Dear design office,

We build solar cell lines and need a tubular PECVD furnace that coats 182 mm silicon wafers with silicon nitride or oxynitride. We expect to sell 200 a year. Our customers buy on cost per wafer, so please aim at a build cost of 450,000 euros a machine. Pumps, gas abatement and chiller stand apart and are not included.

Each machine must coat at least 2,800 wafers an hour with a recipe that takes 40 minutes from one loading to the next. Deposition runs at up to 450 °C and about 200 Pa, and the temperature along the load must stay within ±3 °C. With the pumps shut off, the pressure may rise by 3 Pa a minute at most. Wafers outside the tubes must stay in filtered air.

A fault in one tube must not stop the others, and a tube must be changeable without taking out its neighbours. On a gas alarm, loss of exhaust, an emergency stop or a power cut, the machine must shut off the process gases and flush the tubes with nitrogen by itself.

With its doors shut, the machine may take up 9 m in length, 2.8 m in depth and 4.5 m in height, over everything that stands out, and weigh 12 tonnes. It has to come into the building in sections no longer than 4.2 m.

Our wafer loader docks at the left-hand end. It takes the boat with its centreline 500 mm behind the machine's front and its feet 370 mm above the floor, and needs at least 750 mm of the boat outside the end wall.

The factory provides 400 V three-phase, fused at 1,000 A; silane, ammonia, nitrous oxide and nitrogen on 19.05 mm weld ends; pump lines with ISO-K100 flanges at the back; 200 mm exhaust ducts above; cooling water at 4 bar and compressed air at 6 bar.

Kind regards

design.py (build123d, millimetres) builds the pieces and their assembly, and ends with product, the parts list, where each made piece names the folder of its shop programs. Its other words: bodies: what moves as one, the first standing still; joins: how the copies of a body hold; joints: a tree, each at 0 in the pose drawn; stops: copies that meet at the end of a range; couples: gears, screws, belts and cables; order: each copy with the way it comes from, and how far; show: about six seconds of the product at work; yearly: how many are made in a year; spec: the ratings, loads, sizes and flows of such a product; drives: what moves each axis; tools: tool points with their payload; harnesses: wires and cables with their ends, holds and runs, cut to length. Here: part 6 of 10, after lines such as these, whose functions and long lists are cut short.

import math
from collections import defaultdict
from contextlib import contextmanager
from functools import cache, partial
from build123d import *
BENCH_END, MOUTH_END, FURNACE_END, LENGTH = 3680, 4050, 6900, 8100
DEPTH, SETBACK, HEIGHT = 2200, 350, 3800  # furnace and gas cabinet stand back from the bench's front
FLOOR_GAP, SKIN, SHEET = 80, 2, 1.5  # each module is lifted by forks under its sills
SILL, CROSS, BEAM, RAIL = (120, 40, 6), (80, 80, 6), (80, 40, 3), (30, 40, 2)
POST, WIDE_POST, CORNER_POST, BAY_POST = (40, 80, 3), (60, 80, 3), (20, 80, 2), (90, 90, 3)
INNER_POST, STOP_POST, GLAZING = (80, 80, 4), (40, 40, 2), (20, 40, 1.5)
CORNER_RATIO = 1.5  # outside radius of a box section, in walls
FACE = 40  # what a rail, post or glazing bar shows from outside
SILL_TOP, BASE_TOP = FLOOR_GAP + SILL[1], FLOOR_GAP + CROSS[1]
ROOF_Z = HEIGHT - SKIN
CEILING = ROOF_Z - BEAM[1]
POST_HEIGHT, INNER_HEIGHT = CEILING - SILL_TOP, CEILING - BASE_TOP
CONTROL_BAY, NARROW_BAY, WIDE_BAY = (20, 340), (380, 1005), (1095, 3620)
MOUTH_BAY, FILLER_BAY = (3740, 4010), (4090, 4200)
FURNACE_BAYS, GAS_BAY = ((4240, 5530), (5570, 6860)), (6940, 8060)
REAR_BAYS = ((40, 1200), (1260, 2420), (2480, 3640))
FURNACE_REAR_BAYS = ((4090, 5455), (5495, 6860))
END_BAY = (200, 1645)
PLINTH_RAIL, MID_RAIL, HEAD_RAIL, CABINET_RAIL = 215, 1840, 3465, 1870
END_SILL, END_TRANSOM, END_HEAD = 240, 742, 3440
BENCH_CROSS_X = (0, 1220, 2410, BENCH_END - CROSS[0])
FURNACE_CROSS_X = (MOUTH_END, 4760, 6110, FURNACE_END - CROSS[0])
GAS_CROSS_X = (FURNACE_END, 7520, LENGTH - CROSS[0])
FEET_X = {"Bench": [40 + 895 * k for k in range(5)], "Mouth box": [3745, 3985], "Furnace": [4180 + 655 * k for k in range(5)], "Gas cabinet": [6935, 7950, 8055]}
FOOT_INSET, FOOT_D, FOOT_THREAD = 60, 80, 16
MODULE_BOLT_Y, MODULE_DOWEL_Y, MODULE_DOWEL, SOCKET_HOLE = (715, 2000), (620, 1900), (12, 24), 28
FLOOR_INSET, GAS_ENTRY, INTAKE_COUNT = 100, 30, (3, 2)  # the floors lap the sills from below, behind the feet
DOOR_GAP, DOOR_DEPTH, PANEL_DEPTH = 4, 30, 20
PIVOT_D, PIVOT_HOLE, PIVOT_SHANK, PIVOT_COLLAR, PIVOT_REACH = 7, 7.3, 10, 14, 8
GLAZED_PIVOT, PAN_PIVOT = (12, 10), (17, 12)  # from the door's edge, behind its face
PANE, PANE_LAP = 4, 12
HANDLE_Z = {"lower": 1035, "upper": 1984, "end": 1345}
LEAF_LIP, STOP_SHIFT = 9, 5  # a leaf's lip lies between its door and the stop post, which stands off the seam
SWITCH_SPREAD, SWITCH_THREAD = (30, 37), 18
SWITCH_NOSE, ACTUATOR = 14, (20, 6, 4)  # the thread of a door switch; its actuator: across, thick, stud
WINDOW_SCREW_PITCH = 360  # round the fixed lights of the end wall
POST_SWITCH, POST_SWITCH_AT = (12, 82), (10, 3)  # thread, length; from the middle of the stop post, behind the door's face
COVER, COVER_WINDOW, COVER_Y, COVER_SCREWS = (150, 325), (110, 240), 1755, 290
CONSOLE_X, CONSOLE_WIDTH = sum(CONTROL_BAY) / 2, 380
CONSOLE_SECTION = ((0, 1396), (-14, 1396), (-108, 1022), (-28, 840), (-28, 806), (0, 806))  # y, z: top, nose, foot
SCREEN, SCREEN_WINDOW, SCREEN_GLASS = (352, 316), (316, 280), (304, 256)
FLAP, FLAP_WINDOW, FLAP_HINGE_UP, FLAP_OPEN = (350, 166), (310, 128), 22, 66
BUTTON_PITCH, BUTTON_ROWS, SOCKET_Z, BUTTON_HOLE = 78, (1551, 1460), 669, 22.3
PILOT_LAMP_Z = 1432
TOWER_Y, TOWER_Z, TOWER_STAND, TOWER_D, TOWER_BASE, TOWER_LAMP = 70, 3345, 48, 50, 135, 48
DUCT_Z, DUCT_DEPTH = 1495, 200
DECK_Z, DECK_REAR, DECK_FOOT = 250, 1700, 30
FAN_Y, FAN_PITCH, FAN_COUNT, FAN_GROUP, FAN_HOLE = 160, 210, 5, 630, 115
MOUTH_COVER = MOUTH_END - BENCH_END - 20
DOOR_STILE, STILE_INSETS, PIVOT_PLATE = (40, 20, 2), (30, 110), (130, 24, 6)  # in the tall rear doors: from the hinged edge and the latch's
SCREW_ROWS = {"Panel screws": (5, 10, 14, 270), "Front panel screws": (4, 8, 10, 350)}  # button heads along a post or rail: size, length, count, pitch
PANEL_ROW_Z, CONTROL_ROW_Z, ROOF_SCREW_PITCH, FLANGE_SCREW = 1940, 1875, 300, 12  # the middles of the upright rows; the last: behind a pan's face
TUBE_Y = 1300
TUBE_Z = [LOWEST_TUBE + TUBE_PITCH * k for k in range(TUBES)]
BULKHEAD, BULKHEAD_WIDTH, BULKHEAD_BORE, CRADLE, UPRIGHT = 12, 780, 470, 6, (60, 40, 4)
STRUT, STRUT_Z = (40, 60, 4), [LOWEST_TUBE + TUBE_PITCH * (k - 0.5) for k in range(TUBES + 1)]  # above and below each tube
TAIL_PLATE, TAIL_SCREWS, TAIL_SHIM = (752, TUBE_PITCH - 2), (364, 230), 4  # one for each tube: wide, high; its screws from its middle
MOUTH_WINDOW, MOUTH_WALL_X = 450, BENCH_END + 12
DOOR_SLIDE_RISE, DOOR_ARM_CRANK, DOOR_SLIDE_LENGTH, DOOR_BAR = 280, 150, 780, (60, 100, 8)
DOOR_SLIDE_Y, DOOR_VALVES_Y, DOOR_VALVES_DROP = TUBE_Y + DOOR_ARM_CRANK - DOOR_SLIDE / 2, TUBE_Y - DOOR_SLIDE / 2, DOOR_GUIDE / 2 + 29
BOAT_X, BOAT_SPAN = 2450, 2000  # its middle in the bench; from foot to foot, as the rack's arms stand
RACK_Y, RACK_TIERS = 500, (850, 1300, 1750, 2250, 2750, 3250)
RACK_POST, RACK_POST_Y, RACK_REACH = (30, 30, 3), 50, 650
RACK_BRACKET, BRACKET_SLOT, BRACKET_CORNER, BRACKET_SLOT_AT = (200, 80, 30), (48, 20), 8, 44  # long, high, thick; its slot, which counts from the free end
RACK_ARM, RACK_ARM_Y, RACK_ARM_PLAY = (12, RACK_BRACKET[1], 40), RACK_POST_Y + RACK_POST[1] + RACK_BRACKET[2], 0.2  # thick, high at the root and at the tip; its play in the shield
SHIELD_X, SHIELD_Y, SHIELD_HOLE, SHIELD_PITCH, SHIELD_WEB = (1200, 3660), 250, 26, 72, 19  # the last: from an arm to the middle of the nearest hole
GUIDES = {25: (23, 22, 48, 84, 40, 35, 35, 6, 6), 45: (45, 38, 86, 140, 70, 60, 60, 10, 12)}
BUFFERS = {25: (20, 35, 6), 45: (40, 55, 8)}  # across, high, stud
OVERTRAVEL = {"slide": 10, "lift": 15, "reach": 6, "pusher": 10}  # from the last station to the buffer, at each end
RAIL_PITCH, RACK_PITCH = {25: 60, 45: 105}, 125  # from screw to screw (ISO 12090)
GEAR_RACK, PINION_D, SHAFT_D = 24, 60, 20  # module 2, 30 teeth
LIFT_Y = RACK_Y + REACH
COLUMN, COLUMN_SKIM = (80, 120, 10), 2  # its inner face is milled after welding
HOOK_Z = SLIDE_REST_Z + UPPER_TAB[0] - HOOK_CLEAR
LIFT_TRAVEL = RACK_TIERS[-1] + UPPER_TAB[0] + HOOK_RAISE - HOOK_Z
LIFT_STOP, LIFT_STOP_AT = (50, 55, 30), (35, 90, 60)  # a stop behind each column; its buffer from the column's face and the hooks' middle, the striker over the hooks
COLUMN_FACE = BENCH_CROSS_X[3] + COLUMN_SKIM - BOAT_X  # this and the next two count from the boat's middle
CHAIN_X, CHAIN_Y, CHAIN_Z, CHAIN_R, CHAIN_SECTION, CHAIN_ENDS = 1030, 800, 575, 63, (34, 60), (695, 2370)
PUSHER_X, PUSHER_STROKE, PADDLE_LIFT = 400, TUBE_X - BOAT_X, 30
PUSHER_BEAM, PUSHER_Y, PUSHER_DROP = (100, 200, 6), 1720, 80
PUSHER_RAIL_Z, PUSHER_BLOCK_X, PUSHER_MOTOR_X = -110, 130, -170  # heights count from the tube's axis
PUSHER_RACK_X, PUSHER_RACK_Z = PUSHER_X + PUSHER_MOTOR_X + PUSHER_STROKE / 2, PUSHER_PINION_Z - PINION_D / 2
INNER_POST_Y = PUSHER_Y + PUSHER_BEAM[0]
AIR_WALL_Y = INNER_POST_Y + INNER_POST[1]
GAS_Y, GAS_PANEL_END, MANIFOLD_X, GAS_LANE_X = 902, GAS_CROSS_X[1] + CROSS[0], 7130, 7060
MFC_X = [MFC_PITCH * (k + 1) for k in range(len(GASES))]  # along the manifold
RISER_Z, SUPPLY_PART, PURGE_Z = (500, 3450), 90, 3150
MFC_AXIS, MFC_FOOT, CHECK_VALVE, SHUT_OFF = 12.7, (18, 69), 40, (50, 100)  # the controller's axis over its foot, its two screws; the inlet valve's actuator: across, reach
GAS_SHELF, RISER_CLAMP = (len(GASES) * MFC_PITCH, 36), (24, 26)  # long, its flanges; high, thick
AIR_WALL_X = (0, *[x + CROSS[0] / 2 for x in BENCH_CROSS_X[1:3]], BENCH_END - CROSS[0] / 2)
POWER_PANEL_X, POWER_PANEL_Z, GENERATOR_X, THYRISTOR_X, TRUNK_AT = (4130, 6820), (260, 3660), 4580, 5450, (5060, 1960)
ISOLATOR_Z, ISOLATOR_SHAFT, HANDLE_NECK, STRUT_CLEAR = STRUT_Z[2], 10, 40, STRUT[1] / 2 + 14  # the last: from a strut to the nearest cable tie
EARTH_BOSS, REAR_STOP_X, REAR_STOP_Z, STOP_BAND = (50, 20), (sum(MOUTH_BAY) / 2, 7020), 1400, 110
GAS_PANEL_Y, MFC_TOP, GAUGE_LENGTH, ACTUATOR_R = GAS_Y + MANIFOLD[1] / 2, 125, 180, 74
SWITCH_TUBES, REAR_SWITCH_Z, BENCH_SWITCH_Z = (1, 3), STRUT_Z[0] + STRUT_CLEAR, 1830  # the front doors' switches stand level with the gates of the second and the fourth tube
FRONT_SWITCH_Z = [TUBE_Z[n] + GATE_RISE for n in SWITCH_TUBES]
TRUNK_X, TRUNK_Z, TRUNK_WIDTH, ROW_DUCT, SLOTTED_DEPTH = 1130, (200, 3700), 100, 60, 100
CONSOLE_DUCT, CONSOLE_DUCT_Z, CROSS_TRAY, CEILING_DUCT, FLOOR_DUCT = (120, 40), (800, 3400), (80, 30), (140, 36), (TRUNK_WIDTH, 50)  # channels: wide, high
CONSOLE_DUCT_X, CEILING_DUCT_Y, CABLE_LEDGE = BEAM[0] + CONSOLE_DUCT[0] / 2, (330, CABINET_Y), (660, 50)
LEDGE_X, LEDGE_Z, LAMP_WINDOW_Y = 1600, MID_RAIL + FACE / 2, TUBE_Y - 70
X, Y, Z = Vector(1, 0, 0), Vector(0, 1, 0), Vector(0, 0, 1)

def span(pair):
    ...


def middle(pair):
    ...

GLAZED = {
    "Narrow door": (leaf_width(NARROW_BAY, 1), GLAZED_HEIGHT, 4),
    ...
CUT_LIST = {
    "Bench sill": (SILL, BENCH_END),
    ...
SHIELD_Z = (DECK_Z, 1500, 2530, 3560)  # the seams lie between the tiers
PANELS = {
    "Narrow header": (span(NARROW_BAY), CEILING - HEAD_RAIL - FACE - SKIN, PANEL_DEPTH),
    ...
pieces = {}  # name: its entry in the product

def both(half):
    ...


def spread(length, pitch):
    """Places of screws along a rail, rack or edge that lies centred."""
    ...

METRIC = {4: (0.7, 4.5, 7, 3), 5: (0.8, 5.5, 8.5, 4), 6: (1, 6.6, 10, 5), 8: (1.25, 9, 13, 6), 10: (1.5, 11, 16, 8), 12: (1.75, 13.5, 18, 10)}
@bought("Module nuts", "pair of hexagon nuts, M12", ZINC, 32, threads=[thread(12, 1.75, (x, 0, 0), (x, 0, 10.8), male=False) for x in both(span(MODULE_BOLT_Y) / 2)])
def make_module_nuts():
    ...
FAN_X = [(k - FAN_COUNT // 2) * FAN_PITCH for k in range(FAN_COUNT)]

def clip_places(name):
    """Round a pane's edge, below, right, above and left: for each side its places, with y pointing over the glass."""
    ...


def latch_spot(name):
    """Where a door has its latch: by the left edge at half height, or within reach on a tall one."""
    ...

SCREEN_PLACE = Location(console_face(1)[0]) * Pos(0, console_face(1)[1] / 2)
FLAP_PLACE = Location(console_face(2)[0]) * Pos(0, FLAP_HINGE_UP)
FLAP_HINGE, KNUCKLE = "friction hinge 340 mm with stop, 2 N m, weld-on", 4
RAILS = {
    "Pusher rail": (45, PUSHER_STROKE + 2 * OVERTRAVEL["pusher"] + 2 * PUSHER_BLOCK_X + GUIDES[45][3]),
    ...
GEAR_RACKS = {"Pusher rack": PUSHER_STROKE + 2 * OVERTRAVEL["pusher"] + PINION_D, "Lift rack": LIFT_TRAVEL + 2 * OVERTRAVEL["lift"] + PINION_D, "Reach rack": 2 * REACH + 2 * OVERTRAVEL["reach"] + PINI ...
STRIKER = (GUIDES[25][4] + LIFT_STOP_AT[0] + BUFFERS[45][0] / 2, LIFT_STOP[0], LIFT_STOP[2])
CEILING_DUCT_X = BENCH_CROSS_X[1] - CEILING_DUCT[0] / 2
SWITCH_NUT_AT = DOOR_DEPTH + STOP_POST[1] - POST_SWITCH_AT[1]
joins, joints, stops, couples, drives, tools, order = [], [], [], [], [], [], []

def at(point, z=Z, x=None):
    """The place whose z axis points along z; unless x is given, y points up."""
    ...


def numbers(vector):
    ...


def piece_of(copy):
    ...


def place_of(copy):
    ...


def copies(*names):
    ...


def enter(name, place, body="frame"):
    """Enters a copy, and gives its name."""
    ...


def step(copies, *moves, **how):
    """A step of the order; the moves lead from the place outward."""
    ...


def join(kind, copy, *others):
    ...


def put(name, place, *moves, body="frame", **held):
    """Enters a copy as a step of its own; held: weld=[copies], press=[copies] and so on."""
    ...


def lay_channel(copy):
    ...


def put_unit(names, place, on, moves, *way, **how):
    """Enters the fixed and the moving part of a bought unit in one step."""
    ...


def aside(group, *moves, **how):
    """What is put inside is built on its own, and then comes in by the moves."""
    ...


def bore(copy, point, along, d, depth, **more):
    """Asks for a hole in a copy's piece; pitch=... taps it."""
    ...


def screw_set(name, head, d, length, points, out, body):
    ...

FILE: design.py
def screw(d, length, points, out, through, into, grip, body="frame", sunk=0, head="Cap", then=(), as_set=None):
    """Screws whose heads bear at the points and look toward out: clear through the grip, tapped beyond it, counterbored if sunk. A list in place of a copy, of grip or of sunk has one for each point; then: their further way out."""
    name, (pitch, clear, across, key), points = f"{head} screw M{d}x{length}", METRIC[d], [Vector(point) for point in points]
    grips, depths = (size if isinstance(size, list) else [size] * len(points) for size in (grip, sunk))
    for n, (point, grip, sunk) in enumerate(zip(points, grips, depths)):
        *layers, base = (copy[n] if isinstance(copy, list) else copy for copy in (*through, into))
        for copy in layers:
            bore(copy, point, -out, clear, grip)
        if sunk:
            bore(layers[0], point + out * sunk, -out, across + 1, sunk)
        if base:
            bore(base, point - out * grip, -out, d, length - grip + 3 * pitch, pitch=pitch)
    if as_set:
        copies = [screw_set(as_set, head, d, length, points, out, body)]
    else:
        pieces[name] = {"bought": f"{'ISO4762' if head == 'Cap' else 'ISO7380'} M{d}x{length}"}
        copies = [enter(name, at(point, out), body) for point in points]
    step(copies, out * (length + max(depths) + 2), *then)
    return copies


def screw_row(name, centre, along, out, sheets, into, grip, *then):
    """A row of the list, whose heads bear on a line through centre; sheets: each copy that it holds, and where along the row's axis this begins."""
    d, length, count, pitch = SCREW_ROWS[name]
    spots = [Vector(centre) + along * pitch * (k - (count - 1) / 2) for k in range(count)]
    through = [max((copy for copy in sheets if sheets[copy] < spot.dot(along)), key=sheets.get) for spot in spots]
    screw(d, length, spots, out, [through], into, grip, head="Button", then=then, as_set=name)


def put_screwed(name, place, bases, *moves, body="frame"):
    """A bought item that comes with its screws or studs; bases: the copy that is tapped for them, or one for each."""
    plane = Plane(place)
    for n, stud in enumerate(pieces[name]["threads"]):
        start, end = (plane.from_local_coords(tuple(stud[key])) for key in ("from", "to"))
        bore(bases[n] if isinstance(bases, list) else bases, start, (end - start).normalized(), stud["d"], round((end - start).length, 3), pitch=stud["pitch"])
    return put(name, place, *moves, body=body)


def slide(name, on, axis, point, travel, ends, **more):
    """A slide that moves the body of its name; ends: the two copies that meet at each end of the travel."""
    joints.append({"name": name, "type": "slide", "on": on, "moves": name, "at": numbers(point), "axis": numbers(axis), "range": list(travel), **more})
    stops.extend({"joint": name, "at": end, "between": list(pair)} for end, pair in zip(travel, ends))


def hinge(name, on, axis, point, **more):
    """A hinge that moves the body of its name."""
    joints.append({"name": name, "type": "hinge", "on": on, "moves": name, "at": numbers(point), "axis": numbers(axis), **more})


class Weldment:
    """Box sections and sheets, each placed by the lowest corner of the room that it fills, and MIG-welded to the sections that it touches."""

    def __init__(self):
        self.rooms, self.ways = {}, {}

    def add(self, name, corner, turn, limits, way):
        a, b = (Plane(turn).from_local_coords(p) for p in limits)
        low, high = Vector(*map(min, a, b)), Vector(*map(max, a, b))
        copy = enter(name, Pos(Vector(corner) - low) * turn)
        self.rooms[copy], self.ways[copy] = (Vector(corner), Vector(corner) + high - low), way
        return copy

    def bar(self, name, corner, along=Z, wide=None):
        (w, h, wall), length = CUT_LIST[name]
        return self.add(name, corner, at((0, 0, 0), along, wide or (Y if along == X else X)), ((-w / 2, -h / 2, 0), (w / 2, h / 2, length)), None)

    def sheet(self, name, corner, out, way=None):
        w, h, deep = PANELS[name]
        return self.add(name, corner, at((0, 0, 0), out), ((-w / 2, -h / 2, -deep), (w / 2, h / 2, 0)), way or out * (deep + 30))

    def touching(self, copy, other):
        laps = sorted(min(a1, b1) - max(a0, b0) for a0, a1, b0, b1 in zip(*self.rooms[copy], *self.rooms[other]))
        return abs(laps[0]) < 0.01 and laps[1] > 1 and laps[1] * laps[2] > 250

    def weld(self, below=HEIGHT):
        """Puts what has been added and begins under this height: sections from above, the lowest first, then the sheets."""
        for copy in sorted((c for c in self.ways if self.rooms[c][0].Z < below), key=lambda c: (self.ways[c] is not None, self.rooms[c][0].Z)):
            step([copy], self.ways.pop(copy) or Z * (HEIGHT - self.rooms[copy][0].Z))
            join("weld", copy, *[c for c in self.rooms if c not in self.ways and {piece_of(c), piece_of(copy)} & CUT_LIST.keys() and self.touching(copy, c)])

    def member_at(self, point):
        return next(c for c, (low, high) in self.rooms.items() if all(a <= p <= b for a, p, b in zip(low, Vector(point), high)))


# ---------------------------------------------------------------- frames and fixed skin
def cage(name, start, front, cross_x, family):
    """Sills, top rails, cross members, roof beams and roof of one module."""
    frame = Weldment()
    for y in (front, DEPTH - SILL[0]):
        frame.bar(f"{name} sill", (start, y, FLOOR_GAP), X)
        for x in cross_x if y == front else ():
            frame.bar(f"{family} cross member", (x, front + SILL[0], FLOOR_GAP), Y, X if x > start else -X)
    for y in (front, DEPTH - BEAM[0]):
        frame.bar(f"{name} top rail", (start, y, CEILING), X)
    for x in cross_x:
        frame.bar(f"{family} roof beam", (x, front + BEAM[0], CEILING), Y, X if x > start else -X)
    if name != "Bench":
        frame.roof = frame.sheet(f"{name} roof", (start, front, ROOF_Z), Z)
        frame.floor = frame.sheet(f"{name} floor", (start + CROSS[0] / 2, front + FLOOR_INSET, FLOOR_GAP - SKIN), Z, -Z * 30)
    frame.feet = [(x, y) for x in FEET_X[name] for y in (front + FOOT_INSET, DEPTH - FOOT_INSET)]
    return frame


def stop_line(bay, leaves, out):
    """The middle of a cabinet bay's stop post: where the leaves meet, or by the left post."""
    return middle(bay) + STOP_SHIFT if leaves == 2 else bay[0] + STOP_POST[0] / 2 if out == -Y else bay[1] - STOP_POST[0] / 2


def cabinet_bay(frame, post, rail, bay, leaves, face, out):
    """The post on which a bay's doors shut, and in front the rail between their two rows."""
    if out == -Y:
        frame.bar(rail, (bay[0], face, CABINET_RAIL), X)
    frame.bar(post, (stop_line(bay, leaves, out) - STOP_POST[0] / 2, face - out.Y * (RAIL[0] + STOP_POST[1] / 2) - STOP_POST[1] / 2, SILL_TOP))


def stand_on_feet(frame):
    for x, y in frame.feet:
        bore(frame.member_at((x, y, FLOOR_GAP + 1)), (x, y, FLOOR_GAP), Z, FOOT_THREAD, SILL[1], pitch=2)
    step([enter("Levelling foot", Pos(x, y, 0)) for x, y in frame.feet], -Z * 45)


def cooling_rack(frame):
    """Six tiers: the posts and their bracket blocks stand before the perforated heat shields, and the boats lie on the arms behind them."""
    posts = {x: frame.bar("Rack post", (BOAT_X + x - RACK_POST[0] / 2, RACK_POST_Y, DECK_Z)) for x in both(BOAT_SPAN / 2)}
    shields = []
    for name, z in zip(("Low shield", "High shield", "High shield"), SHIELD_Z):
        shields.append(frame.sheet(name, (SHIELD_X[0], SHIELD_Y, z), -Y, Z * (HEIGHT - z)))
        frame.weld(below=z + 1)
    join("weld", frame.deck, *posts.values(), shields[0])
    join("weld", shields[1], *shields[::2])
    for x, post in posts.items():
        for n, z in enumerate(RACK_TIERS):
            corner = (BOAT_X + x + RACK_POST[0] / 2 - RACK_BRACKET[0], RACK_POST_Y + RACK_POST[1], z - RACK_BRACKET[1] / 2)
            bracket = put("Rack bracket", at(corner, -Y), Y * 30, Z * (HEIGHT - z), weld=[post])
            put("Rack arm", at((BOAT_X + x, RACK_ARM_Y, z), X), Y * 200, Z * (HEIGHT - z), weld=[bracket, shields[n // 2]])


def bench_frame():
    frame = cage("Bench", 0, 0, BENCH_CROSS_X, "Bench")
    frame.feet += [(x + CROSS[0] / 2, DEPTH / 2) for x in BENCH_CROSS_X[::3]]
    for name, x in (("Corner post", 0), ("Control post", CONTROL_BAY[1]), ("Bay post", NARROW_BAY[1]), ("Wide post", WIDE_BAY[1])):
        frame.bar(name, (x, 0, SILL_TOP))
    for name, x in zip(("Post", "Wide post", "Wide post", "Post"), (0, *[bay[1] for bay in REAR_BAYS])):
        frame.bar(name, (x, DEPTH - POST[1], SILL_TOP), wide=-X)
    for bay in REAR_BAYS:
        cabinet_bay(frame, "Stop post", None, bay, 1, DEPTH, Y)
    frame.bar("Control bay rail", (CONTROL_BAY[0], 0, PLINTH_RAIL), X)
    for z in (PLINTH_RAIL, MID_RAIL, HEAD_RAIL):
        frame.bar("Narrow bay rail", (NARROW_BAY[0], 0, z), X)
        frame.bar("Wide bay rail", (WIDE_BAY[0], 0, z), X)
    for y in (END_BAY[0] - FACE, END_BAY[1]):
        frame.bar("Upright", (0, y, BASE_TOP))
    for z in (END_TRANSOM, MID_RAIL, END_HEAD):
        frame.bar("End rail", (0, END_BAY[0], z), Y)
    for x in BENCH_CROSS_X:
        frame.bar("Inner post", (x, INNER_POST_Y, BASE_TOP))
    frame.columns = {side: frame.bar(f"{name} column", (x, LIFT_Y - COLUMN[1] / 2, BASE_TOP)) for side, name, x in zip(both(1), ("Left", "Right"), BENCH_CROSS_X[1::2])}
    frame.beams = [frame.bar("Pusher beam", (0, PUSHER_Y, z - PUSHER_DROP - PUSHER_BEAM[1] / 2), X) for z in TUBE_Z]
    frame.weld(below=DECK_Z)
    put("Floor duct", at((TRUNK_X, DEPTH - SILL[0], FLOOR_GAP + 10), -Y), -Z * 70, weld=["Bench sill-1", "Bench sill-2"])
    under = [frame.member_at((x + 1, RACK_Y, SILL_TOP)) for x in BENCH_CROSS_X[1:3]]
    frame.deck = put("Front deck", Pos(0, 0, DECK_Z), Z * HEIGHT, weld=[*under, frame.member_at((BOAT_X, 1, PLINTH_RAIL + 1))])
    put("Rear deck", Pos(0, 0, DECK_Z), Z * HEIGHT, weld=under)
    put("Wire duct", Pos(NARROW_BAY[1], BAY_POST[1], DUCT_Z), Z * HEIGHT, weld=["Bay post-1"])
    cooling_rack(frame)
    for name, bay in (("Control plinth", CONTROL_BAY), ("Narrow plinth", NARROW_BAY), ("Vented plinth", WIDE_BAY)):
        frame.sheet(name, (bay[0], 0, SILL_TOP), -Y)
    for name, y, z in (("End plinth", 0, FLOOR_GAP), ("End front strip", 0, END_SILL), ("End lower strip", END_BAY[1], END_SILL), ("End band", END_BAY[1], MID_RAIL + SKIN), ("End upper strip", END_BAY[1], MID_RAIL + FACE)):
        frame.sheet(name, (-SKIN, y, z), -X)
    frame.weld()
    for z, beam in zip(TUBE_Z, frame.beams):
        put("Rail pad", at((PUSHER_X + PUSHER_STROKE / 2, PUSHER_Y, z + PUSHER_RAIL_Z), -Y), -Y * 80, weld=[beam])
        put("Rack pad", at((PUSHER_RACK_X, PUSHER_Y, z + PUSHER_RACK_Z), -Y), -Y * 80, weld=[beam])
    frame.lift_stops = []
    for side, column in frame.columns.items():
        for way, end in zip(both(1), overrun("lift", 0, LIFT_TRAVEL)):
            seat = Vector(BOAT_X + side * (COLUMN_FACE + LIFT_STOP_AT[0]), LIFT_Y + LIFT_STOP_AT[1], HOOK_Z + LIFT_STOP_AT[2] + end + way * (STRIKER[2] / 2 + BUFFERS[45][1]))
            stop = put("Lift stop", Pos(seat.X, LIFT_Y + (COLUMN[1] + LIFT_STOP[1]) / 2, seat.Z + way * LIFT_STOP[2] / 2) * Rot(0, 90 + 90 * way, 0), Y * 80, weld=[column])
            bore(stop, seat, Z * way, BUFFERS[45][2], 16, pitch=METRIC[BUFFERS[45][2]][0])
            frame.lift_stops.append((seat, Z * -way))
    return frame


def cable_ways(frame):
    """From the console behind the middle rail to the wire duct, up that, and under the roof to the cabinet."""
    duct = put("Console duct", at((CONSOLE_DUCT_X, END_BAY[0], CONSOLE_DUCT_Z[0]), Z, -X), X * 30, Y * 200, weld=["Upright-1"])
    put("Cross tray", at((BEAM[0] + CONSOLE_DUCT[0], END_BAY[0] - CROSS_TRAY[0] / 2, MID_RAIL), X), Y * 300, weld=[duct, "Wire duct-1"])
    put("Ceiling duct", at((CEILING_DUCT_X, CEILING_DUCT_Y[1], CEILING), -Y), Z * 50, weld=[frame.member_at((BENCH_CROSS_X[1] + 1, TUBE_Y, CEILING + 1))])
    for copy in copies("Console duct", "Cross tray", "Wire duct", "Ceiling duct", "Floor duct"):
        lay_channel(copy)
    for start, along in ((Vector(LEDGE_X, RAIL[0], LEDGE_Z), X), (Vector(RAIL[0], END_BAY[0] + CABLE_LEDGE[0] + 5, LEDGE_Z), -Y)):
        put("Cable ledge", at(start, Z, along), Z.cross(along) * 60, weld=[frame.member_at(start - Z.cross(along))])
    put("Chain hanger", Pos(CHAIN_X, CHAIN_Y, CHAIN_ENDS[1]), -Y * 60, weld=[frame.columns[-1]])


# Glazed bays: the left and right edge on the floor, the way they face, the sides on which their doors are hinged
GLAZED_BAYS = {
    "Narrow door": ([X * x for x in NARROW_BAY], -Y, (1,)),
    "Wide door": ([X * x for x in WIDE_BAY], -Y, both(1)),
    "End door": ([Y * y for y in END_BAY[::-1]], -X, both(1)),
}


def bench_plates(frame):
    """The last pieces that are welded into the bench before it is coated: the back walls, and a plate for the door switches of each glazed bay."""
    frame.walls = [frame.sheet(name, (x, AIR_WALL_Y, BASE_TOP), Y, X * (BENCH_END - x)) for name, x in zip(("Mounting plate", "Air wall", "Air wall"), AIR_WALL_X)]
    frame.weld()
    frame.switch_plates = {}
    for name, (ends, out, sides) in GLAZED_BAYS.items():
        meet = (middle(ends) if len(sides) == 2 else ends[0] + Z.cross(out) * 55) + Z * (MID_RAIL + FACE / 2)
        frame.switch_plates[name] = put("Switch plate", at(meet - out * RAIL[0], -out), -out * 10, -Z * 150, out * 150, weld=[frame.member_at(meet - out)])


DOOR_SCREW_Y = [DOOR_SLIDE_Y + y for y in both(DOOR_SLIDE_LENGTH / 2 - 15)]
DOOR_BAR_Y = [y + 20 for y in DOOR_SCREW_Y]


def mouth_frame():
    frame = cage("Mouth box", BENCH_END, 0, (BENCH_END, MOUTH_END - CROSS[0]), "Bench")
    del frame.feet[1]  # one foot carries its back
    for y in (0, DEPTH - POST[1]):
        frame.bar("Wide post", (BENCH_END, y, SILL_TOP))
        frame.bar("Post", (MOUTH_BAY[1], y, SILL_TOP))
    cabinet_bay(frame, "Front switch post", "Mouth bay rail", MOUTH_BAY, 1, 0, -Y)
    frame.bars = [frame.bar("Door slide bar", (MOUTH_WALL_X, y - DOOR_BAR[1] / 2, BASE_TOP)) for y in DOOR_BAR_Y]  # they bear the 750 N of each door
    frame.sheet("Mouth wall", (MOUTH_WALL_X - SHEET, POST[1], BASE_TOP), -X)
    frame.band = frame.sheet("Mouth box band", (middle((BENCH_END, MOUTH_END)) - MOUTH_COVER / 2, DEPTH, REAR_STOP_Z - STOP_BAND / 2), Y)
    frame.sheet("Mouth box side", (MOUTH_END, 0, FLOOR_GAP), X)
    frame.weld()
    return frame


def furnace_frame():
    frame = cage("Furnace", MOUTH_END, SETBACK, FURNACE_CROSS_X, "Cabinet")
    for name, x in (("Post", MOUTH_END), ("Post", FILLER_BAY[1]), ("Lamp post", FURNACE_BAYS[0][1]), ("Post", FURNACE_BAYS[1][1])):
        frame.bar(name, (x, SETBACK, SILL_TOP))
    for x in (MOUTH_END, *[bay[1] for bay in FURNACE_REAR_BAYS]):
        frame.bar("Post", (x, DEPTH - POST[1], SILL_TOP), wide=-X)
    for front, rear in zip(FURNACE_BAYS, FURNACE_REAR_BAYS):
        cabinet_bay(frame, "Front switch post", "Furnace bay rail", front, 2, SETBACK, -Y)
        cabinet_bay(frame, "Stop post", None, rear, 1, DEPTH, Y)
    frame.sheet("Filler panel", (FILLER_BAY[0], SETBACK, SILL_TOP), -Y)
    edge = TUBE_Y - BULKHEAD_WIDTH / 2
    for y in (edge, edge + BULKHEAD_WIDTH - FACE):
        for x in (MOUTH_END + BULKHEAD, FURNACE_END - BULKHEAD - TAIL_SHIM - UPRIGHT[0]):
            frame.bar("Furnace upright", (x, y, BASE_TOP))
        for z in STRUT_Z:  # they bear the 16 kN with which the air presses each tube's ends together
            frame.bar("Furnace strut", (MOUTH_END + BULKHEAD + UPRIGHT[0], y, z - STRUT[1] / 2), X)
    for x in FURNACE_CROSS_X[1:3]:
        frame.sheet("Heater cradle", (x + (CROSS[0] - CRADLE) / 2, edge + FACE, BASE_TOP), X, X * (FURNACE_END - x))
    frame.bulkhead = frame.sheet("Mouth bulkhead", (MOUTH_END, edge, BASE_TOP), -X)
    for z in (BASE_TOP, STRUT_Z[-1]):
        frame.sheet("Tail strip", (FURNACE_END - BULKHEAD - TAIL_SHIM, edge, z), X)
    frame.weld()
    return frame


def gas_frame():
    frame = cage("Gas cabinet", FURNACE_END, SETBACK, GAS_CROSS_X, "Cabinet")
    del frame.feet[3]  # the extra foot stands in front only
    for name, x, y in (("Lamp post", FURNACE_END, SETBACK), ("Post", GAS_BAY[1], SETBACK), ("Post", FURNACE_END, DEPTH - POST[1]), ("Post", GAS_BAY[1], DEPTH - POST[1])):
        frame.bar(name, (x, y, SILL_TOP))
    cabinet_bay(frame, "Front switch post", "Gas bay rail", GAS_BAY, 2, SETBACK, -Y)
    frame.panel = frame.sheet("Gas panel", (FURNACE_END, GAS_PANEL_Y, BASE_TOP), -Y, -X * (GAS_PANEL_END - FURNACE_END))
    frame.back = frame.sheet("Gas cabinet back", (GAS_BAY[0], DEPTH - PANEL_DEPTH, SILL_TOP), Y)
    frame.weld()
    for z in (RISER_Z[0] - 2 * SUPPLY_PART + GAS_SHELF[1] / 2, *[z - MFC_AXIS for z in TUBE_Z]):
        put("Gas shelf", Pos(MANIFOLD_X + middle(MFC_X[1:3]), GAS_PANEL_Y, z), -Y * 200, weld=[frame.panel])
    return frame


def dowel_module(frame, x):
    """Two dowels in the last cross member of a module bring the next one into line."""
    spot = Vector(x, 0, middle((FLOOR_GAP, BASE_TOP)))
    put("Module dowels", at(spot, X), X * 30, press=[frame.member_at(spot + (-1, TUBE_Y, 0))])


def bolt_modules(left, right, x):
    """Where two modules meet, bolts join the touching walls of the cross members and of the roof beams, in front and behind; key and socket reach in through the far walls."""
    for (wide, high, wall), bottom, clear in ((CROSS, FLOOR_GAP, Z * 100), (BEAM, CEILING, -Z * 100)):
        spots = [Vector(x, y, bottom + high / 2) for y in MODULE_BOLT_Y]
        members = [right.member_at(spots[0] + X), left.member_at(spots[0] - X)]
        for member, out in zip(members, (X, -X)):
            for spot in spots:
                bore(member, spot + out * wide, -out, SOCKET_HOLE, wall + 1)
            for y in MODULE_DOWEL_Y if bottom == FLOOR_GAP else ():
                bore(member, (x, y, spots[0].Z), out, MODULE_DOWEL[0], wall, ream=True)
        screw(12, 30, [spot + X * wall for spot in spots], X, members, None, 2 * wall, then=[X * wide, clear, X * 200], as_set="Module screws")
        put("Module nuts", at(middle(spots) - X * wall, -X), -X * (wide + 10), clear)


# ---------------------------------------------------------------- doors
def glazed_frame(name, place, body="frame", handle=None):
    """A mitred, TIG-welded frame with its bars and handle, and behind it the pane, bedded on glazing tape and held by screwed clips; place: the middle of its face."""
    wide, high, rows = GLAZED[name]
    out, deep, pitch = Plane(place).z_dir * 40, GLAZING[0] / 2, (high - FACE) / rows

    def member(kind, x, y, along, weld):
        return put(f"{name} {kind}", place * at((x, y, -deep), along, -Z), out, body=body, weld=weld)

    bottom = member("rail", -wide / 2, (FACE - high) / 2, X, [])
    right = member("stile", (wide - FACE) / 2, -high / 2, Y, [bottom])
    top = member("rail", wide / 2, (high - FACE) / 2, -X, [right])
    left = member("stile", (FACE - wide) / 2, high / 2, -Y, [top, bottom])
    bars = [bottom, *[member("bar", FACE - wide / 2, (FACE - high) / 2 + k * pitch, X, [left, right]) for k in range(1, rows)], top]
    for k in range(rows) if f"{name} mullion" in CUT_LIST else ():
        member("mullion", 0, FACE - high / 2 + k * pitch, Y, bars[k : k + 2])
    if handle:
        side, z = handle
        put("Bow handle", place * Pos(side * (wide - FACE) / 2, z - place.position.Z), out, body=body, weld=[right if side > 0 else left])
    put(f"{name} pane", place * Pos(0, 0, -GLAZING[0] - PANE), -out, body=body, glue=[bottom, right, top, left])
    put_screwed(f"{name} clips", place * at((0, 0, -GLAZING[0]), -Z, -X), [member for member, side in zip((bottom, left, top, right), clip_places(name)) for _ in side], -out, body=body)
    return {"bottom": bottom, "top": top, -1: left, 1: right}


def opening_angle(pivot_at, clad):
    """How far a flush door swings before its face meets the round corner of the post, or the edge of the sheet with which that is clad."""
    r = 0 if clad else CORNER_RATIO * POST[2]
    a, b = pivot_at[0] + DOOR_GAP + r, pivot_at[1] + (SKIN if clad else -r)
    return round(180 - math.degrees(math.asin((pivot_at[1] + r) / math.hypot(a, b)) + math.atan2(b, a)) - 0.05, 1)


# Doors that meet a pilot lamp, or the mouth box's corner, before their own post
SHORT_SWINGS = {"gas cabinet leaf lower": 117, "furnace 1 door lower": 117, "furnace 2 leaf lower": 117, "furnace 1 leaf lower": 118, "furnace 1 leaf upper": 118}


def hang_doors(frame, label, jamb, out, side, rails, pivot_at, build):
    """Doors one above the other on shared pivots. jamb: the foot of the post's edge; side: 1 if that is on the right; build(row, body, middle z) makes a door."""
    line = Vector(jamb) - Z.cross(out) * side * (DOOR_GAP + pivot_at[0]) - out * pivot_at[1]
    rows = ("lower", "upper") if len(rails) > 2 else ("",)

    def pin(name, z):
        rail = frame.member_at(line + Z * (z + 1))
        bore(rail, line + Z * (z + FACE), -Z, PIVOT_SHANK, FACE, ream=True)
        if z == CEILING:
            bore(frame.roof, line + Z * HEIGHT, -Z, PIVOT_COLLAR + 2, SKIN)
        put(name, Pos(line + Z * (z + FACE)), Z * 60, press=[rail])

    pin("Sill pivot", rails[0])
    for row, below, above in zip(rows, rails, rails[1:]):
        body, foot = f"{label} {row}".strip(), line + Z * (below + FACE + DOOR_GAP)
        tilt = {"at": numbers(foot + out * (PIVOT_COLLAR / 2)), "axis": numbers(Z.cross(out)), "angle": 1 if above - below > POST_HEIGHT else 3}
        with aside(body, Z * (PIVOT_REACH + 2), out * 150, turn=tilt):
            door = build(row, body, middle((below + FACE, above)))
        bore(door["bottom"], foot, Z, PIVOT_HOLE, SKIN)
        bore(door["top"], line + Z * (above - DOOR_GAP), -Z, PIVOT_HOLE, SKIN)
        pin("Head pivot" if above == rails[-1] else "Middle pivot", above)
        hinge(body, "frame", Z * side, foot, range=[0, SHORT_SWINGS.get(body, opening_angle(pivot_at, clad=out == -X))], **door.get("more", {}))


def glazed_doors(frame, name, rails):
    """The leaves of a glazed bay, and the switches that hold them shut by their actuators."""
    (ends, out, sides), holder, wide = GLAZED_BAYS[name], frame.switch_plates[name], GLAZED[name][0]
    meet, right = place_of(holder).position + out * RAIL[0], Z.cross(out)
    for side in sides:
        jamb, switches = ends[side > 0], []
        for up in both(SWITCH_SPREAD[1])[: len(rails) - 1]:
            spot = meet + right * side * SWITCH_SPREAD[0] + Z * up
            bore(holder, spot - out * RAIL[0], -out, SWITCH_THREAD, 4, pitch=1)
            switches.append(put("Door switch", at(spot - out * (GLAZING[0] + ACTUATOR[1]), -out), -out * SWITCH_NOSE, Z * 2 * up, out * 200))

        def build(row, body, z):
            centre = jamb - right * side * (DOOR_GAP + wide / 2) + Z * z
            door = glazed_frame(name, at(centre, out), body, (-side, HANDLE_Z[row or "end"]))
            switch, rail = (switches[1], door["bottom"]) if row == "upper" else (switches[0], door["top"])
            seat = place_of(switch).position + out * ACTUATOR[1]
            bore(rail, seat, out, ACTUATOR[2], SKIN, pitch=METRIC[ACTUATOR[2]][0])
            actuator = put("Door actuator", at(seat, -out), -out * 20, body=body)
            return door | {"more": {"holds_by": [switch, actuator]}}

        hang_doors(frame, f"{name.lower()} {'right' if side > 0 else 'left'}", jamb, out, side, rails, GLAZED_PIVOT, build)


def stiffen(door, body):
    """A tall door gets a stile by each edge, the hinged one between two pivot plates"""
    plane, (wide, high, deep) = Plane(place_of(door)), PANELS[piece_of(door)]
    half, out = CUT_LIST["Rear door stile"][1] / 2, plane.z_dir
    plates = [put("Pivot plate", Pos(plane.from_local_coords((wide / 2 - PAN_PIVOT[0], y, -PAN_PIVOT[1]))), -out * 40, body=body, weld=[door]) for y in (-half - PIVOT_PLATE[2], half)]
    for x, ends in ((wide / 2 - STILE_INSETS[0], plates), (STILE_INSETS[1] - wide / 2, [])):
        put("Rear door stile", Pos(plane.from_local_coords((x, -half, -SHEET - DOOR_STILE[1] / 2))), -out * 40, body=body, weld=[door, *ends])


def cabinet_doors(frame, name, label, bay, leaves, face, out):
    """Flush doors, two rows in front and one behind; the right one of each row has the latch, and holds the left one shut."""
    right, latches = Z.cross(out), []
    rails = (FLOOR_GAP, CABINET_RAIL, CEILING) if out == -Y else (FLOOR_GAP, CEILING)
    for side, kind in ((-1, "leaf"), (1, "door"))[-leaves:]:
        jamb = Vector(bay[side * right.X > 0], face, 0)

        def build(row, body, z):
            panel = f"{name} {row or 'rear'} {kind}"
            wide = PANELS[panel][0]
            centre = jamb - right * side * (DOOR_GAP + wide / 2) + Z * z
            door = put(panel, at(centre, out), body=body)
            if not row:
                stiffen(door, body)
            if kind == "leaf":
                return {"bottom": door, "top": door, "more": {"after": {f"{label} door {row} latch": 90, f"{label} door {row}": 90}}}
            latches.append((door, body, centre + right * latch_spot(panel)[0] + Z * latch_spot(panel)[1]))
            return {"bottom": door, "top": door, "more": {"after": {f"{body} latch": 90}}}

        hang_doors(frame, f"{label} {kind}", jamb, out, side, rails, PAN_PIVOT, build)
    for door, body, spindle in latches:
        turn = {"at": numbers(spindle), "axis": numbers(out), "angle": 90}
        pair = put_unit(("Latch housing", "Latch lever"), at(spindle, out), body, f"{body} latch", out * 90, turn=turn)
        join("snap", pair[0], door)
        hinge(f"{body} latch", body, out, spindle, range=[0, 90], holds_by=pair)


def headers(frame):
    """They hide the doors' head pivots, and are screwed to the top rail from inside."""
    bays = {"Narrow header": NARROW_BAY, "Wide header": WIDE_BAY}
    pair = {put(name, at((middle(bay), 0, CEILING - PANELS[name][1] / 2), -Y), -Y * 50): bay[0] for name, bay in bays.items()}
    centre, rail = (middle((NARROW_BAY[0], WIDE_BAY[1])), FLANGE_SCREW, CEILING - SHEET), frame.member_at((WIDE_BAY[0], 1, CEILING + 1))
    screw_row("Front panel screws", centre, X, -Z, pair, rail, SHEET, -Z * 20, Y * 100)


def end_windows(frame):
    """Each is screwed to the rail above it and to the uprights beside it; the large one stands on the collars of the end doors' head pivots."""
    wall = GLAZING[2]
    for name, y, z in (("End window", middle(END_BAY), END_HEAD - GLAZED["End window"][1] / 2), ("End light", END_BAY[1] - GLAZED["End light"][0] / 2, middle((END_SILL, END_TRANSOM)))):
        with aside(name.lower(), -X * 60):
            window = glazed_frame(name, at((0, y, z), -X))
        wide, high, rows = GLAZED[name]
        large = wide == span(END_BAY)
        for member, way, across in (("top", Z, high), (-1, Y, wide), (1, -Y, wide))[: 2 + large]:
            edge = Vector(GLAZING[0] / 2, y, z) + way * across / 2
            for centre in both(WINDOW_SCREW_PITCH) if large else (0,):
                spots = [edge - way * wall + X.cross(way) * (centre + s) for s in both(WINDOW_SCREW_PITCH / 2)]
                screw(5, 8, spots, -way, [window[member]], frame.member_at(edge + way), wall, sunk=FACE - wall, as_set="Window screws")


def console():
    """The red panels with their buttons, and the console between them; all three are screwed to the posts from inside."""
    place, posts = Pos(CONSOLE_X, 0, 0), ("Corner post-1", "Control post-1")
    with aside("console", -Y * 60):
        front = put("Console front", place)
        for side, x in ((-1, -CONSOLE_WIDTH / 2), (1, CONSOLE_WIDTH / 2 - SHEET)):
            put("Console cheek", place * at((x, 0, 0), X), X * side * 20, weld=[front])
        ribs = [put("Console rib", at((x, 0, 0), X), Y * 120, weld=[front]) for x in (CONTROL_BAY[0], CONTROL_BAY[1] - SHEET)]
        flap_place = place * FLAP_PLACE
        out = Plane(flap_place).z_dir
        flap = put("Keyboard flap", flap_place, out * 40, body="keyboard flap")
        put("Bow handle", flap_place * Pos(0, FLAP[1] - 28, SHEET) * Rot(0, 0, 90), out * 40, body="keyboard flap", weld=[flap])
        pair = put_unit(("Flap hinge leaf", "Flap hinge knuckle"), flap_place, "frame", "keyboard flap", out * 40)
        join("weld", pair[0], front)
        join("weld", pair[1], flap)
        put("Keyboard", flap_place, -out * 60, body="keyboard flap", glue=[flap])
        face = Plane(place * SCREEN_PLACE)
        screen = put_unit(("Screen", "Screen glass"), Location(face), "frame", "frame", face.z_dir * 70)
        join("glue", screen[1], screen[0])
        spots = [face.from_local_coords((s * (SCREEN[0] / 2 - 9), s * 100, -SHEET)) for s in both(1)]
        screw(4, 6, spots, -face.z_dir, [], screen[0], SHEET)
        for spot in spots:
            bore(front, spot - face.z_dir, face.z_dir, METRIC[4][1], SHEET + 2)
    hinge("keyboard flap", "frame", X, flap_place.position + out * KNUCKLE, range=[0, FLAP_OPEN], holds_by=pair)

    bottoms = {"Button panel": CONSOLE_SECTION[0][1], "Socket panel": PLINTH_RAIL + FACE}
    panels = {name: put(name, at((CONSOLE_X, 0, bottom + PANELS[name][1] / 2), -Y), -Y * 150) for name, bottom in bottoms.items()}
    for post, rib, x, out in zip(posts, ribs, CONTROL_BAY, (X, -X)):
        sheets = {rib: CONSOLE_SECTION[-1][1], **{panels[name]: bottom for name, bottom in bottoms.items()}}
        screw_row("Front panel screws", Vector(x, FLANGE_SCREW, CONTROL_ROW_Z) + out * SHEET, Z, out, sheets, post, SHEET, X * (CONSOLE_DUCT_X + CONSOLE_DUCT[0] - x), Y * 300)
    rows = (
        ("Button panel", BUTTON_ROWS[0], (("Stop collar", "Stop mushroom"), ("Grey button",), ("Grey button",), ("Amber lamp",))),
        ("Button panel", BUTTON_ROWS[1], (("Mode selector",), ("Green button",), ("Grey button",), ("Green button",))),
        ("Socket panel", SOCKET_Z, (("Service socket",),) * 4),
    )
    for panel, z, devices in rows:
        for k, names in enumerate(devices):
            spot = (CONSOLE_X + (k - 1.5) * BUTTON_PITCH, 0, z)
            bore(panels[panel], spot, Y, BUTTON_HOLE, SHEET)
            join("snap", put_unit(names, at(spot, -Y), "frame", "frame", -Y * 60)[0], panels[panel])


def deck_fans(bench):
    trays = [put("Fan tray", Pos(BOAT_X + x, FAN_Y, DECK_Z - SKIN), -Z * 20, X * BOAT_X) for x in both(FAN_GROUP)]
    spots = [(BOAT_X + x + end, FAN_Y, DECK_Z) for end in both(FAN_X[-1] + 73) for x in both(FAN_GROUP)]
    screw(5, 10, spots, Z, [bench.deck], trays * 2, SKIN, head="Button")


def pilot_lamps(furnace, gas):
    for frame, x in ((furnace, FURNACE_BAYS[0][1] + FACE / 2), (gas, FURNACE_END + FACE / 2)):
        bore(frame.member_at((x, SETBACK + 1, PILOT_LAMP_Z)), (x, SETBACK, PILOT_LAMP_Z), Y, 22, POST[2], pitch=1)
        put("Pilot lamp", at((x, SETBACK, PILOT_LAMP_Z), -Y), -Y * 45)


def rear_stops(*panels):
    """Emergency stops on the service side, behind the tube mouths and on the gas cabinet"""
    for panel, x in zip(panels, REAR_STOP_X):
        spot = (x, place_of(panel).position.Y, REAR_STOP_Z)
        bore(panel, spot, -Y, BUTTON_HOLE, SHEET)
        join("snap", put_unit(("Stop collar", "Stop mushroom"), at(spot, Y), "frame", "frame", Y * 60)[0], panel)

def cabinet_switches():
    """One for each latched door."""
    rear, split = copies("Stop post"), len(REAR_BAYS)
    for posts, out, heights in ((copies("Front switch post"), -Y, FRONT_SWITCH_Z), (rear[split:], Y, [REAR_SWITCH_Z]), (rear[:split], Y, [BENCH_SWITCH_Z])):
        for post in posts:
            back = place_of(post).position + Z.cross(out) * POST_SWITCH_AT[0] - out * STOP_POST[1] / 2
            for spot in (Vector(back.X, back.Y, z) for z in heights):
                bore(post, spot, out, POST_SWITCH[0], STOP_POST[1], pitch=1)
                put("Cabinet switch", at(spot + out * SWITCH_NUT_AT, -out), -out * POST_SWITCH[1], Z.cross(out) * 80, out * 300)


def fittings(bench, mouth, gas):
    """Signal tower, lamp, covers and the screwed end panels."""
    foot = Vector(-SKIN, TOWER_Y, TOWER_Z)
    tower = [enter("Tower base", Pos(foot))]
    tower += [enter(f"Tower {colour} lamp", Pos(foot + (-TOWER_STAND, 0, TOWER_BASE + k * TOWER_LAMP))) for k, colour in enumerate(("blue", "green", "amber", "red"))]
    step(tower, -X * 40)
    screw(5, 10, [foot + (-6, 0, z) for z in both(31)], -X, [tower[0], "End front strip-1"], "Corner post-1", 6 + SKIN, head="Button")
    covers = [put("Pusher cover", at((-SKIN, COVER_Y, z - PUSHER_DROP), -X), -X * 20) for z in TUBE_Z]
    strips = ["End lower strip-1" if z < MID_RAIL else "End upper strip-1" for z in TUBE_Z]
    screw(4, 8, [(-2 * SKIN, COVER_Y, z - PUSHER_DROP + up) for up in both(COVER_SCREWS / 2) for z in TUBE_Z], -X, [covers * 2], strips * 2, SKIN, head="Button", as_set="Pusher cover screws")
    lamp = put("Ceiling lamp", Pos(BEAM[0] / 2, TUBE_Y, CEILING), -Z * 30)
    spots = [Vector(x + BEAM[0] / 2, TUBE_Y, CEILING - 4) for x in BENCH_CROSS_X[:2]]
    screw(5, 10, spots, -Z, [lamp], [bench.member_at(spot + Z * 5) for spot in spots], 4, head="Button", then=[-Z * 50])

    def fasten(panels, out, frame, half):
        centre = place_of(panels[0]).position
        sheets = {panel: place_of(panel).position.Z - PANELS[piece_of(panel)][1] / 2 for panel in panels}
        for spot in (Vector(centre.X, centre.Y, PANEL_ROW_Z) + Z.cross(out) * side for side in both(half)):
            screw_row("Panel screws", spot, Z, out, sheets, frame.member_at(spot - out * 5), SHEET)

    # The gas end's panels come off to change a quartz tube or a heater, the lower one with the rail between them
    for name, bottom in (("Gas end lower panel", FLOOR_GAP), ("Gas end upper panel", CABINET_RAIL + FACE / 2)):
        with aside(name.lower(), X * 60):
            panel = put(name, at((LENGTH + SHEET, middle((SETBACK, DEPTH)), bottom + PANELS[name][1] / 2), X))
            if bottom == FLOOR_GAP:
                put("Gas end rail", at((LENGTH - RAIL[0] / 2, SETBACK + POST[1] + DOOR_GAP, CABINET_RAIL + FACE / 2), Y, X), -X * 30, weld=[panel])
    fasten(copies("Gas end lower panel", "Gas end upper panel"), X, gas, (DEPTH - SETBACK - POST[1]) / 2)
    for name, edge, way in (("Mouth box lower cover", FLOOR_GAP, 1), ("Mouth box upper cover", ROOF_Z, -1)):
        put(name, at((middle((BENCH_END, MOUTH_END)), DEPTH + SHEET, edge + way * PANELS[name][1] / 2), Y), Y * 30)
    fasten(copies("Mouth box lower cover", "Mouth box upper cover"), Y, mouth, MOUTH_COVER / 2 - 20)


def glazing(bench):
    rails = (PLINTH_RAIL, MID_RAIL, HEAD_RAIL)
    glazed_doors(bench, "Narrow door", rails)
    glazed_doors(bench, "Wide door", rails)
    glazed_doors(bench, "End door", (END_TRANSOM, MID_RAIL))
    headers(bench)
    end_windows(bench)


def doors(bench, mouth, furnace, gas):
    cabinet_doors(mouth, "Mouth box", "mouth box", MOUTH_BAY, 1, 0, -Y)
    cabinet_doors(gas, "Gas cabinet", "gas cabinet", GAS_BAY, 2, SETBACK, -Y)
    for k, bay in enumerate(FURNACE_BAYS, 1):
        cabinet_doors(furnace, "Furnace", f"furnace {k}", bay, 2, SETBACK, -Y)
    for k, (name, bay) in enumerate(zip(("Isolator", "Furnace"), FURNACE_REAR_BAYS), 1):
        cabinet_doors(furnace, name, f"furnace rear {k}", bay, 1, DEPTH, Y)
    spindle = (TRUNK_AT[0], DEPTH, ISOLATOR_Z)
    bore("Isolator rear door-1", spindle, -Y, BUTTON_HOLE, SHEET)
    put("Isolator handle", at(spindle, Y), Y * 60, body="furnace rear 1 door", snap=["Isolator rear door-1"])
    for k, bay in enumerate(REAR_BAYS, 1):
        cabinet_doors(bench, "Bench", f"bench rear {k}", bay, 1, DEPTH, Y)


# ---------------------------------------------------------------- boat handling
LEVELS = list(enumerate(TUBE_Z, 1))


def four(x, y):
    return [(a, b) for a in both(x) for b in both(y)]


def overrun(axis, first, last):
    """The range of an axis from buffer to buffer, given its outermost stations."""
    return first - OVERTRAVEL[axis], last + OVERTRAVEL[axis]


def rails_on(rail, centres, along, out, bases, on="frame"):
    """Parallel rails, each screwed to its base."""
    size, length = RAILS[rail]
    high, d, row = GUIDES[size][1], GUIDES[size][8], spread(length, RAIL_PITCH[size])
    tracks, grip = [put(rail, at(centre, out, along), out * 80, body=on) for centre in centres], high - d - 3
    spots = [centre + along * s + out * grip for s in row for centre in centres]
    screw(d, 35 if size > 25 else 20, spots, out, [tracks * len(row)], bases * len(row), grip, on, sunk=high - grip, then=[out * 100], as_set=f"{rail} screws")


def guide(rail, centre, along, out, blocks, base, on, moves, buffers=True):
    """The blocks of a rail, slid on from a free end, and a buffer at each end. Gives the blocks, and what meets at each end."""
    size, length = RAILS[rail]
    large = size > 25
    runners = [enter("Large guide block" if large else "Guide block", at(spot, out, along), moves) for spot in blocks]
    entry = centre + along * math.copysign((length + GUIDES[size][3]) / 2 + 1, 1 if large else (blocks[0] - centre).dot(along))
    for runner in sorted(runners, key=lambda copy: -(entry - place_of(copy).position).length):
        step([runner], entry - place_of(runner).position, out * 80)
    ends = []
    for way, runner in zip(both(1), (runners[0], runners[-1])) if buffers else ():
        across, _, stud = BUFFERS[size]
        spot = centre + along * way * (length + across) / 2
        bore(base, spot, -out, stud, 14, pitch=METRIC[stud][0])
        ends.append((runner, put("Large buffer" if large else "Buffer", at(spot, out), out * 60, body=on)))
    return runners, ends


def screw_to_blocks(name, copy, thick, runners, body):
    """Four screws into each block."""
    high, across, along, d = GUIDES[45 if runners[0].startswith("Large") else 25][4:8]
    planes, grip = [Plane(place_of(runner)) for runner in runners], thick - d - 0.5
    spots = [plane.from_local_coords((*spot, high + grip)) for spot in four(along / 2, across / 2) for plane in planes]
    screw(d, thick + thick % 2, spots, planes[0].z_dir, [copy], runners * 4, grip, body, sunk=thick - grip, then=[planes[0].z_dir * 250], as_set=f"{name} block screws")


def racks_on(name, centres, teeth, out, bases, body="frame"):
    """Parallel racks whose pitch lines run through the centres."""
    along, grip, row = teeth.cross(out), GEAR_RACK - 7, spread(GEAR_RACKS[name], RACK_PITCH)
    racks = [put(name, at(centre, out, along), out * 80, body=body) for centre in centres]
    spots = [centre + along * s - teeth * (GEAR_RACK / 2 + 2) + out * grip for s in row for centre in centres]
    screw(6, 25, spots, out, [racks * len(row)], bases * len(row), grip, body, sunk=7, as_set=f"{name} screws")
    return racks


def rolls_on(rotor, axis, teeth, travel, pinion, rack):
    """The rotor of an axis turns as its pinion rolls along the rack."""
    hinge(rotor, axis, teeth.cross(travel), place_of(pinion).position)
    couples.append({"follows": rotor, "drive": axis, "ratio": round(360 / (math.pi * PINION_D), 4), "between": [pinion, rack], "unit": True})


def drive(joint, by, rated, peak, speed, brake=False):
    drives.append({"joint": joint, "by": by, "rated": rated, "peak": peak, "speed": speed, "brake": brake})
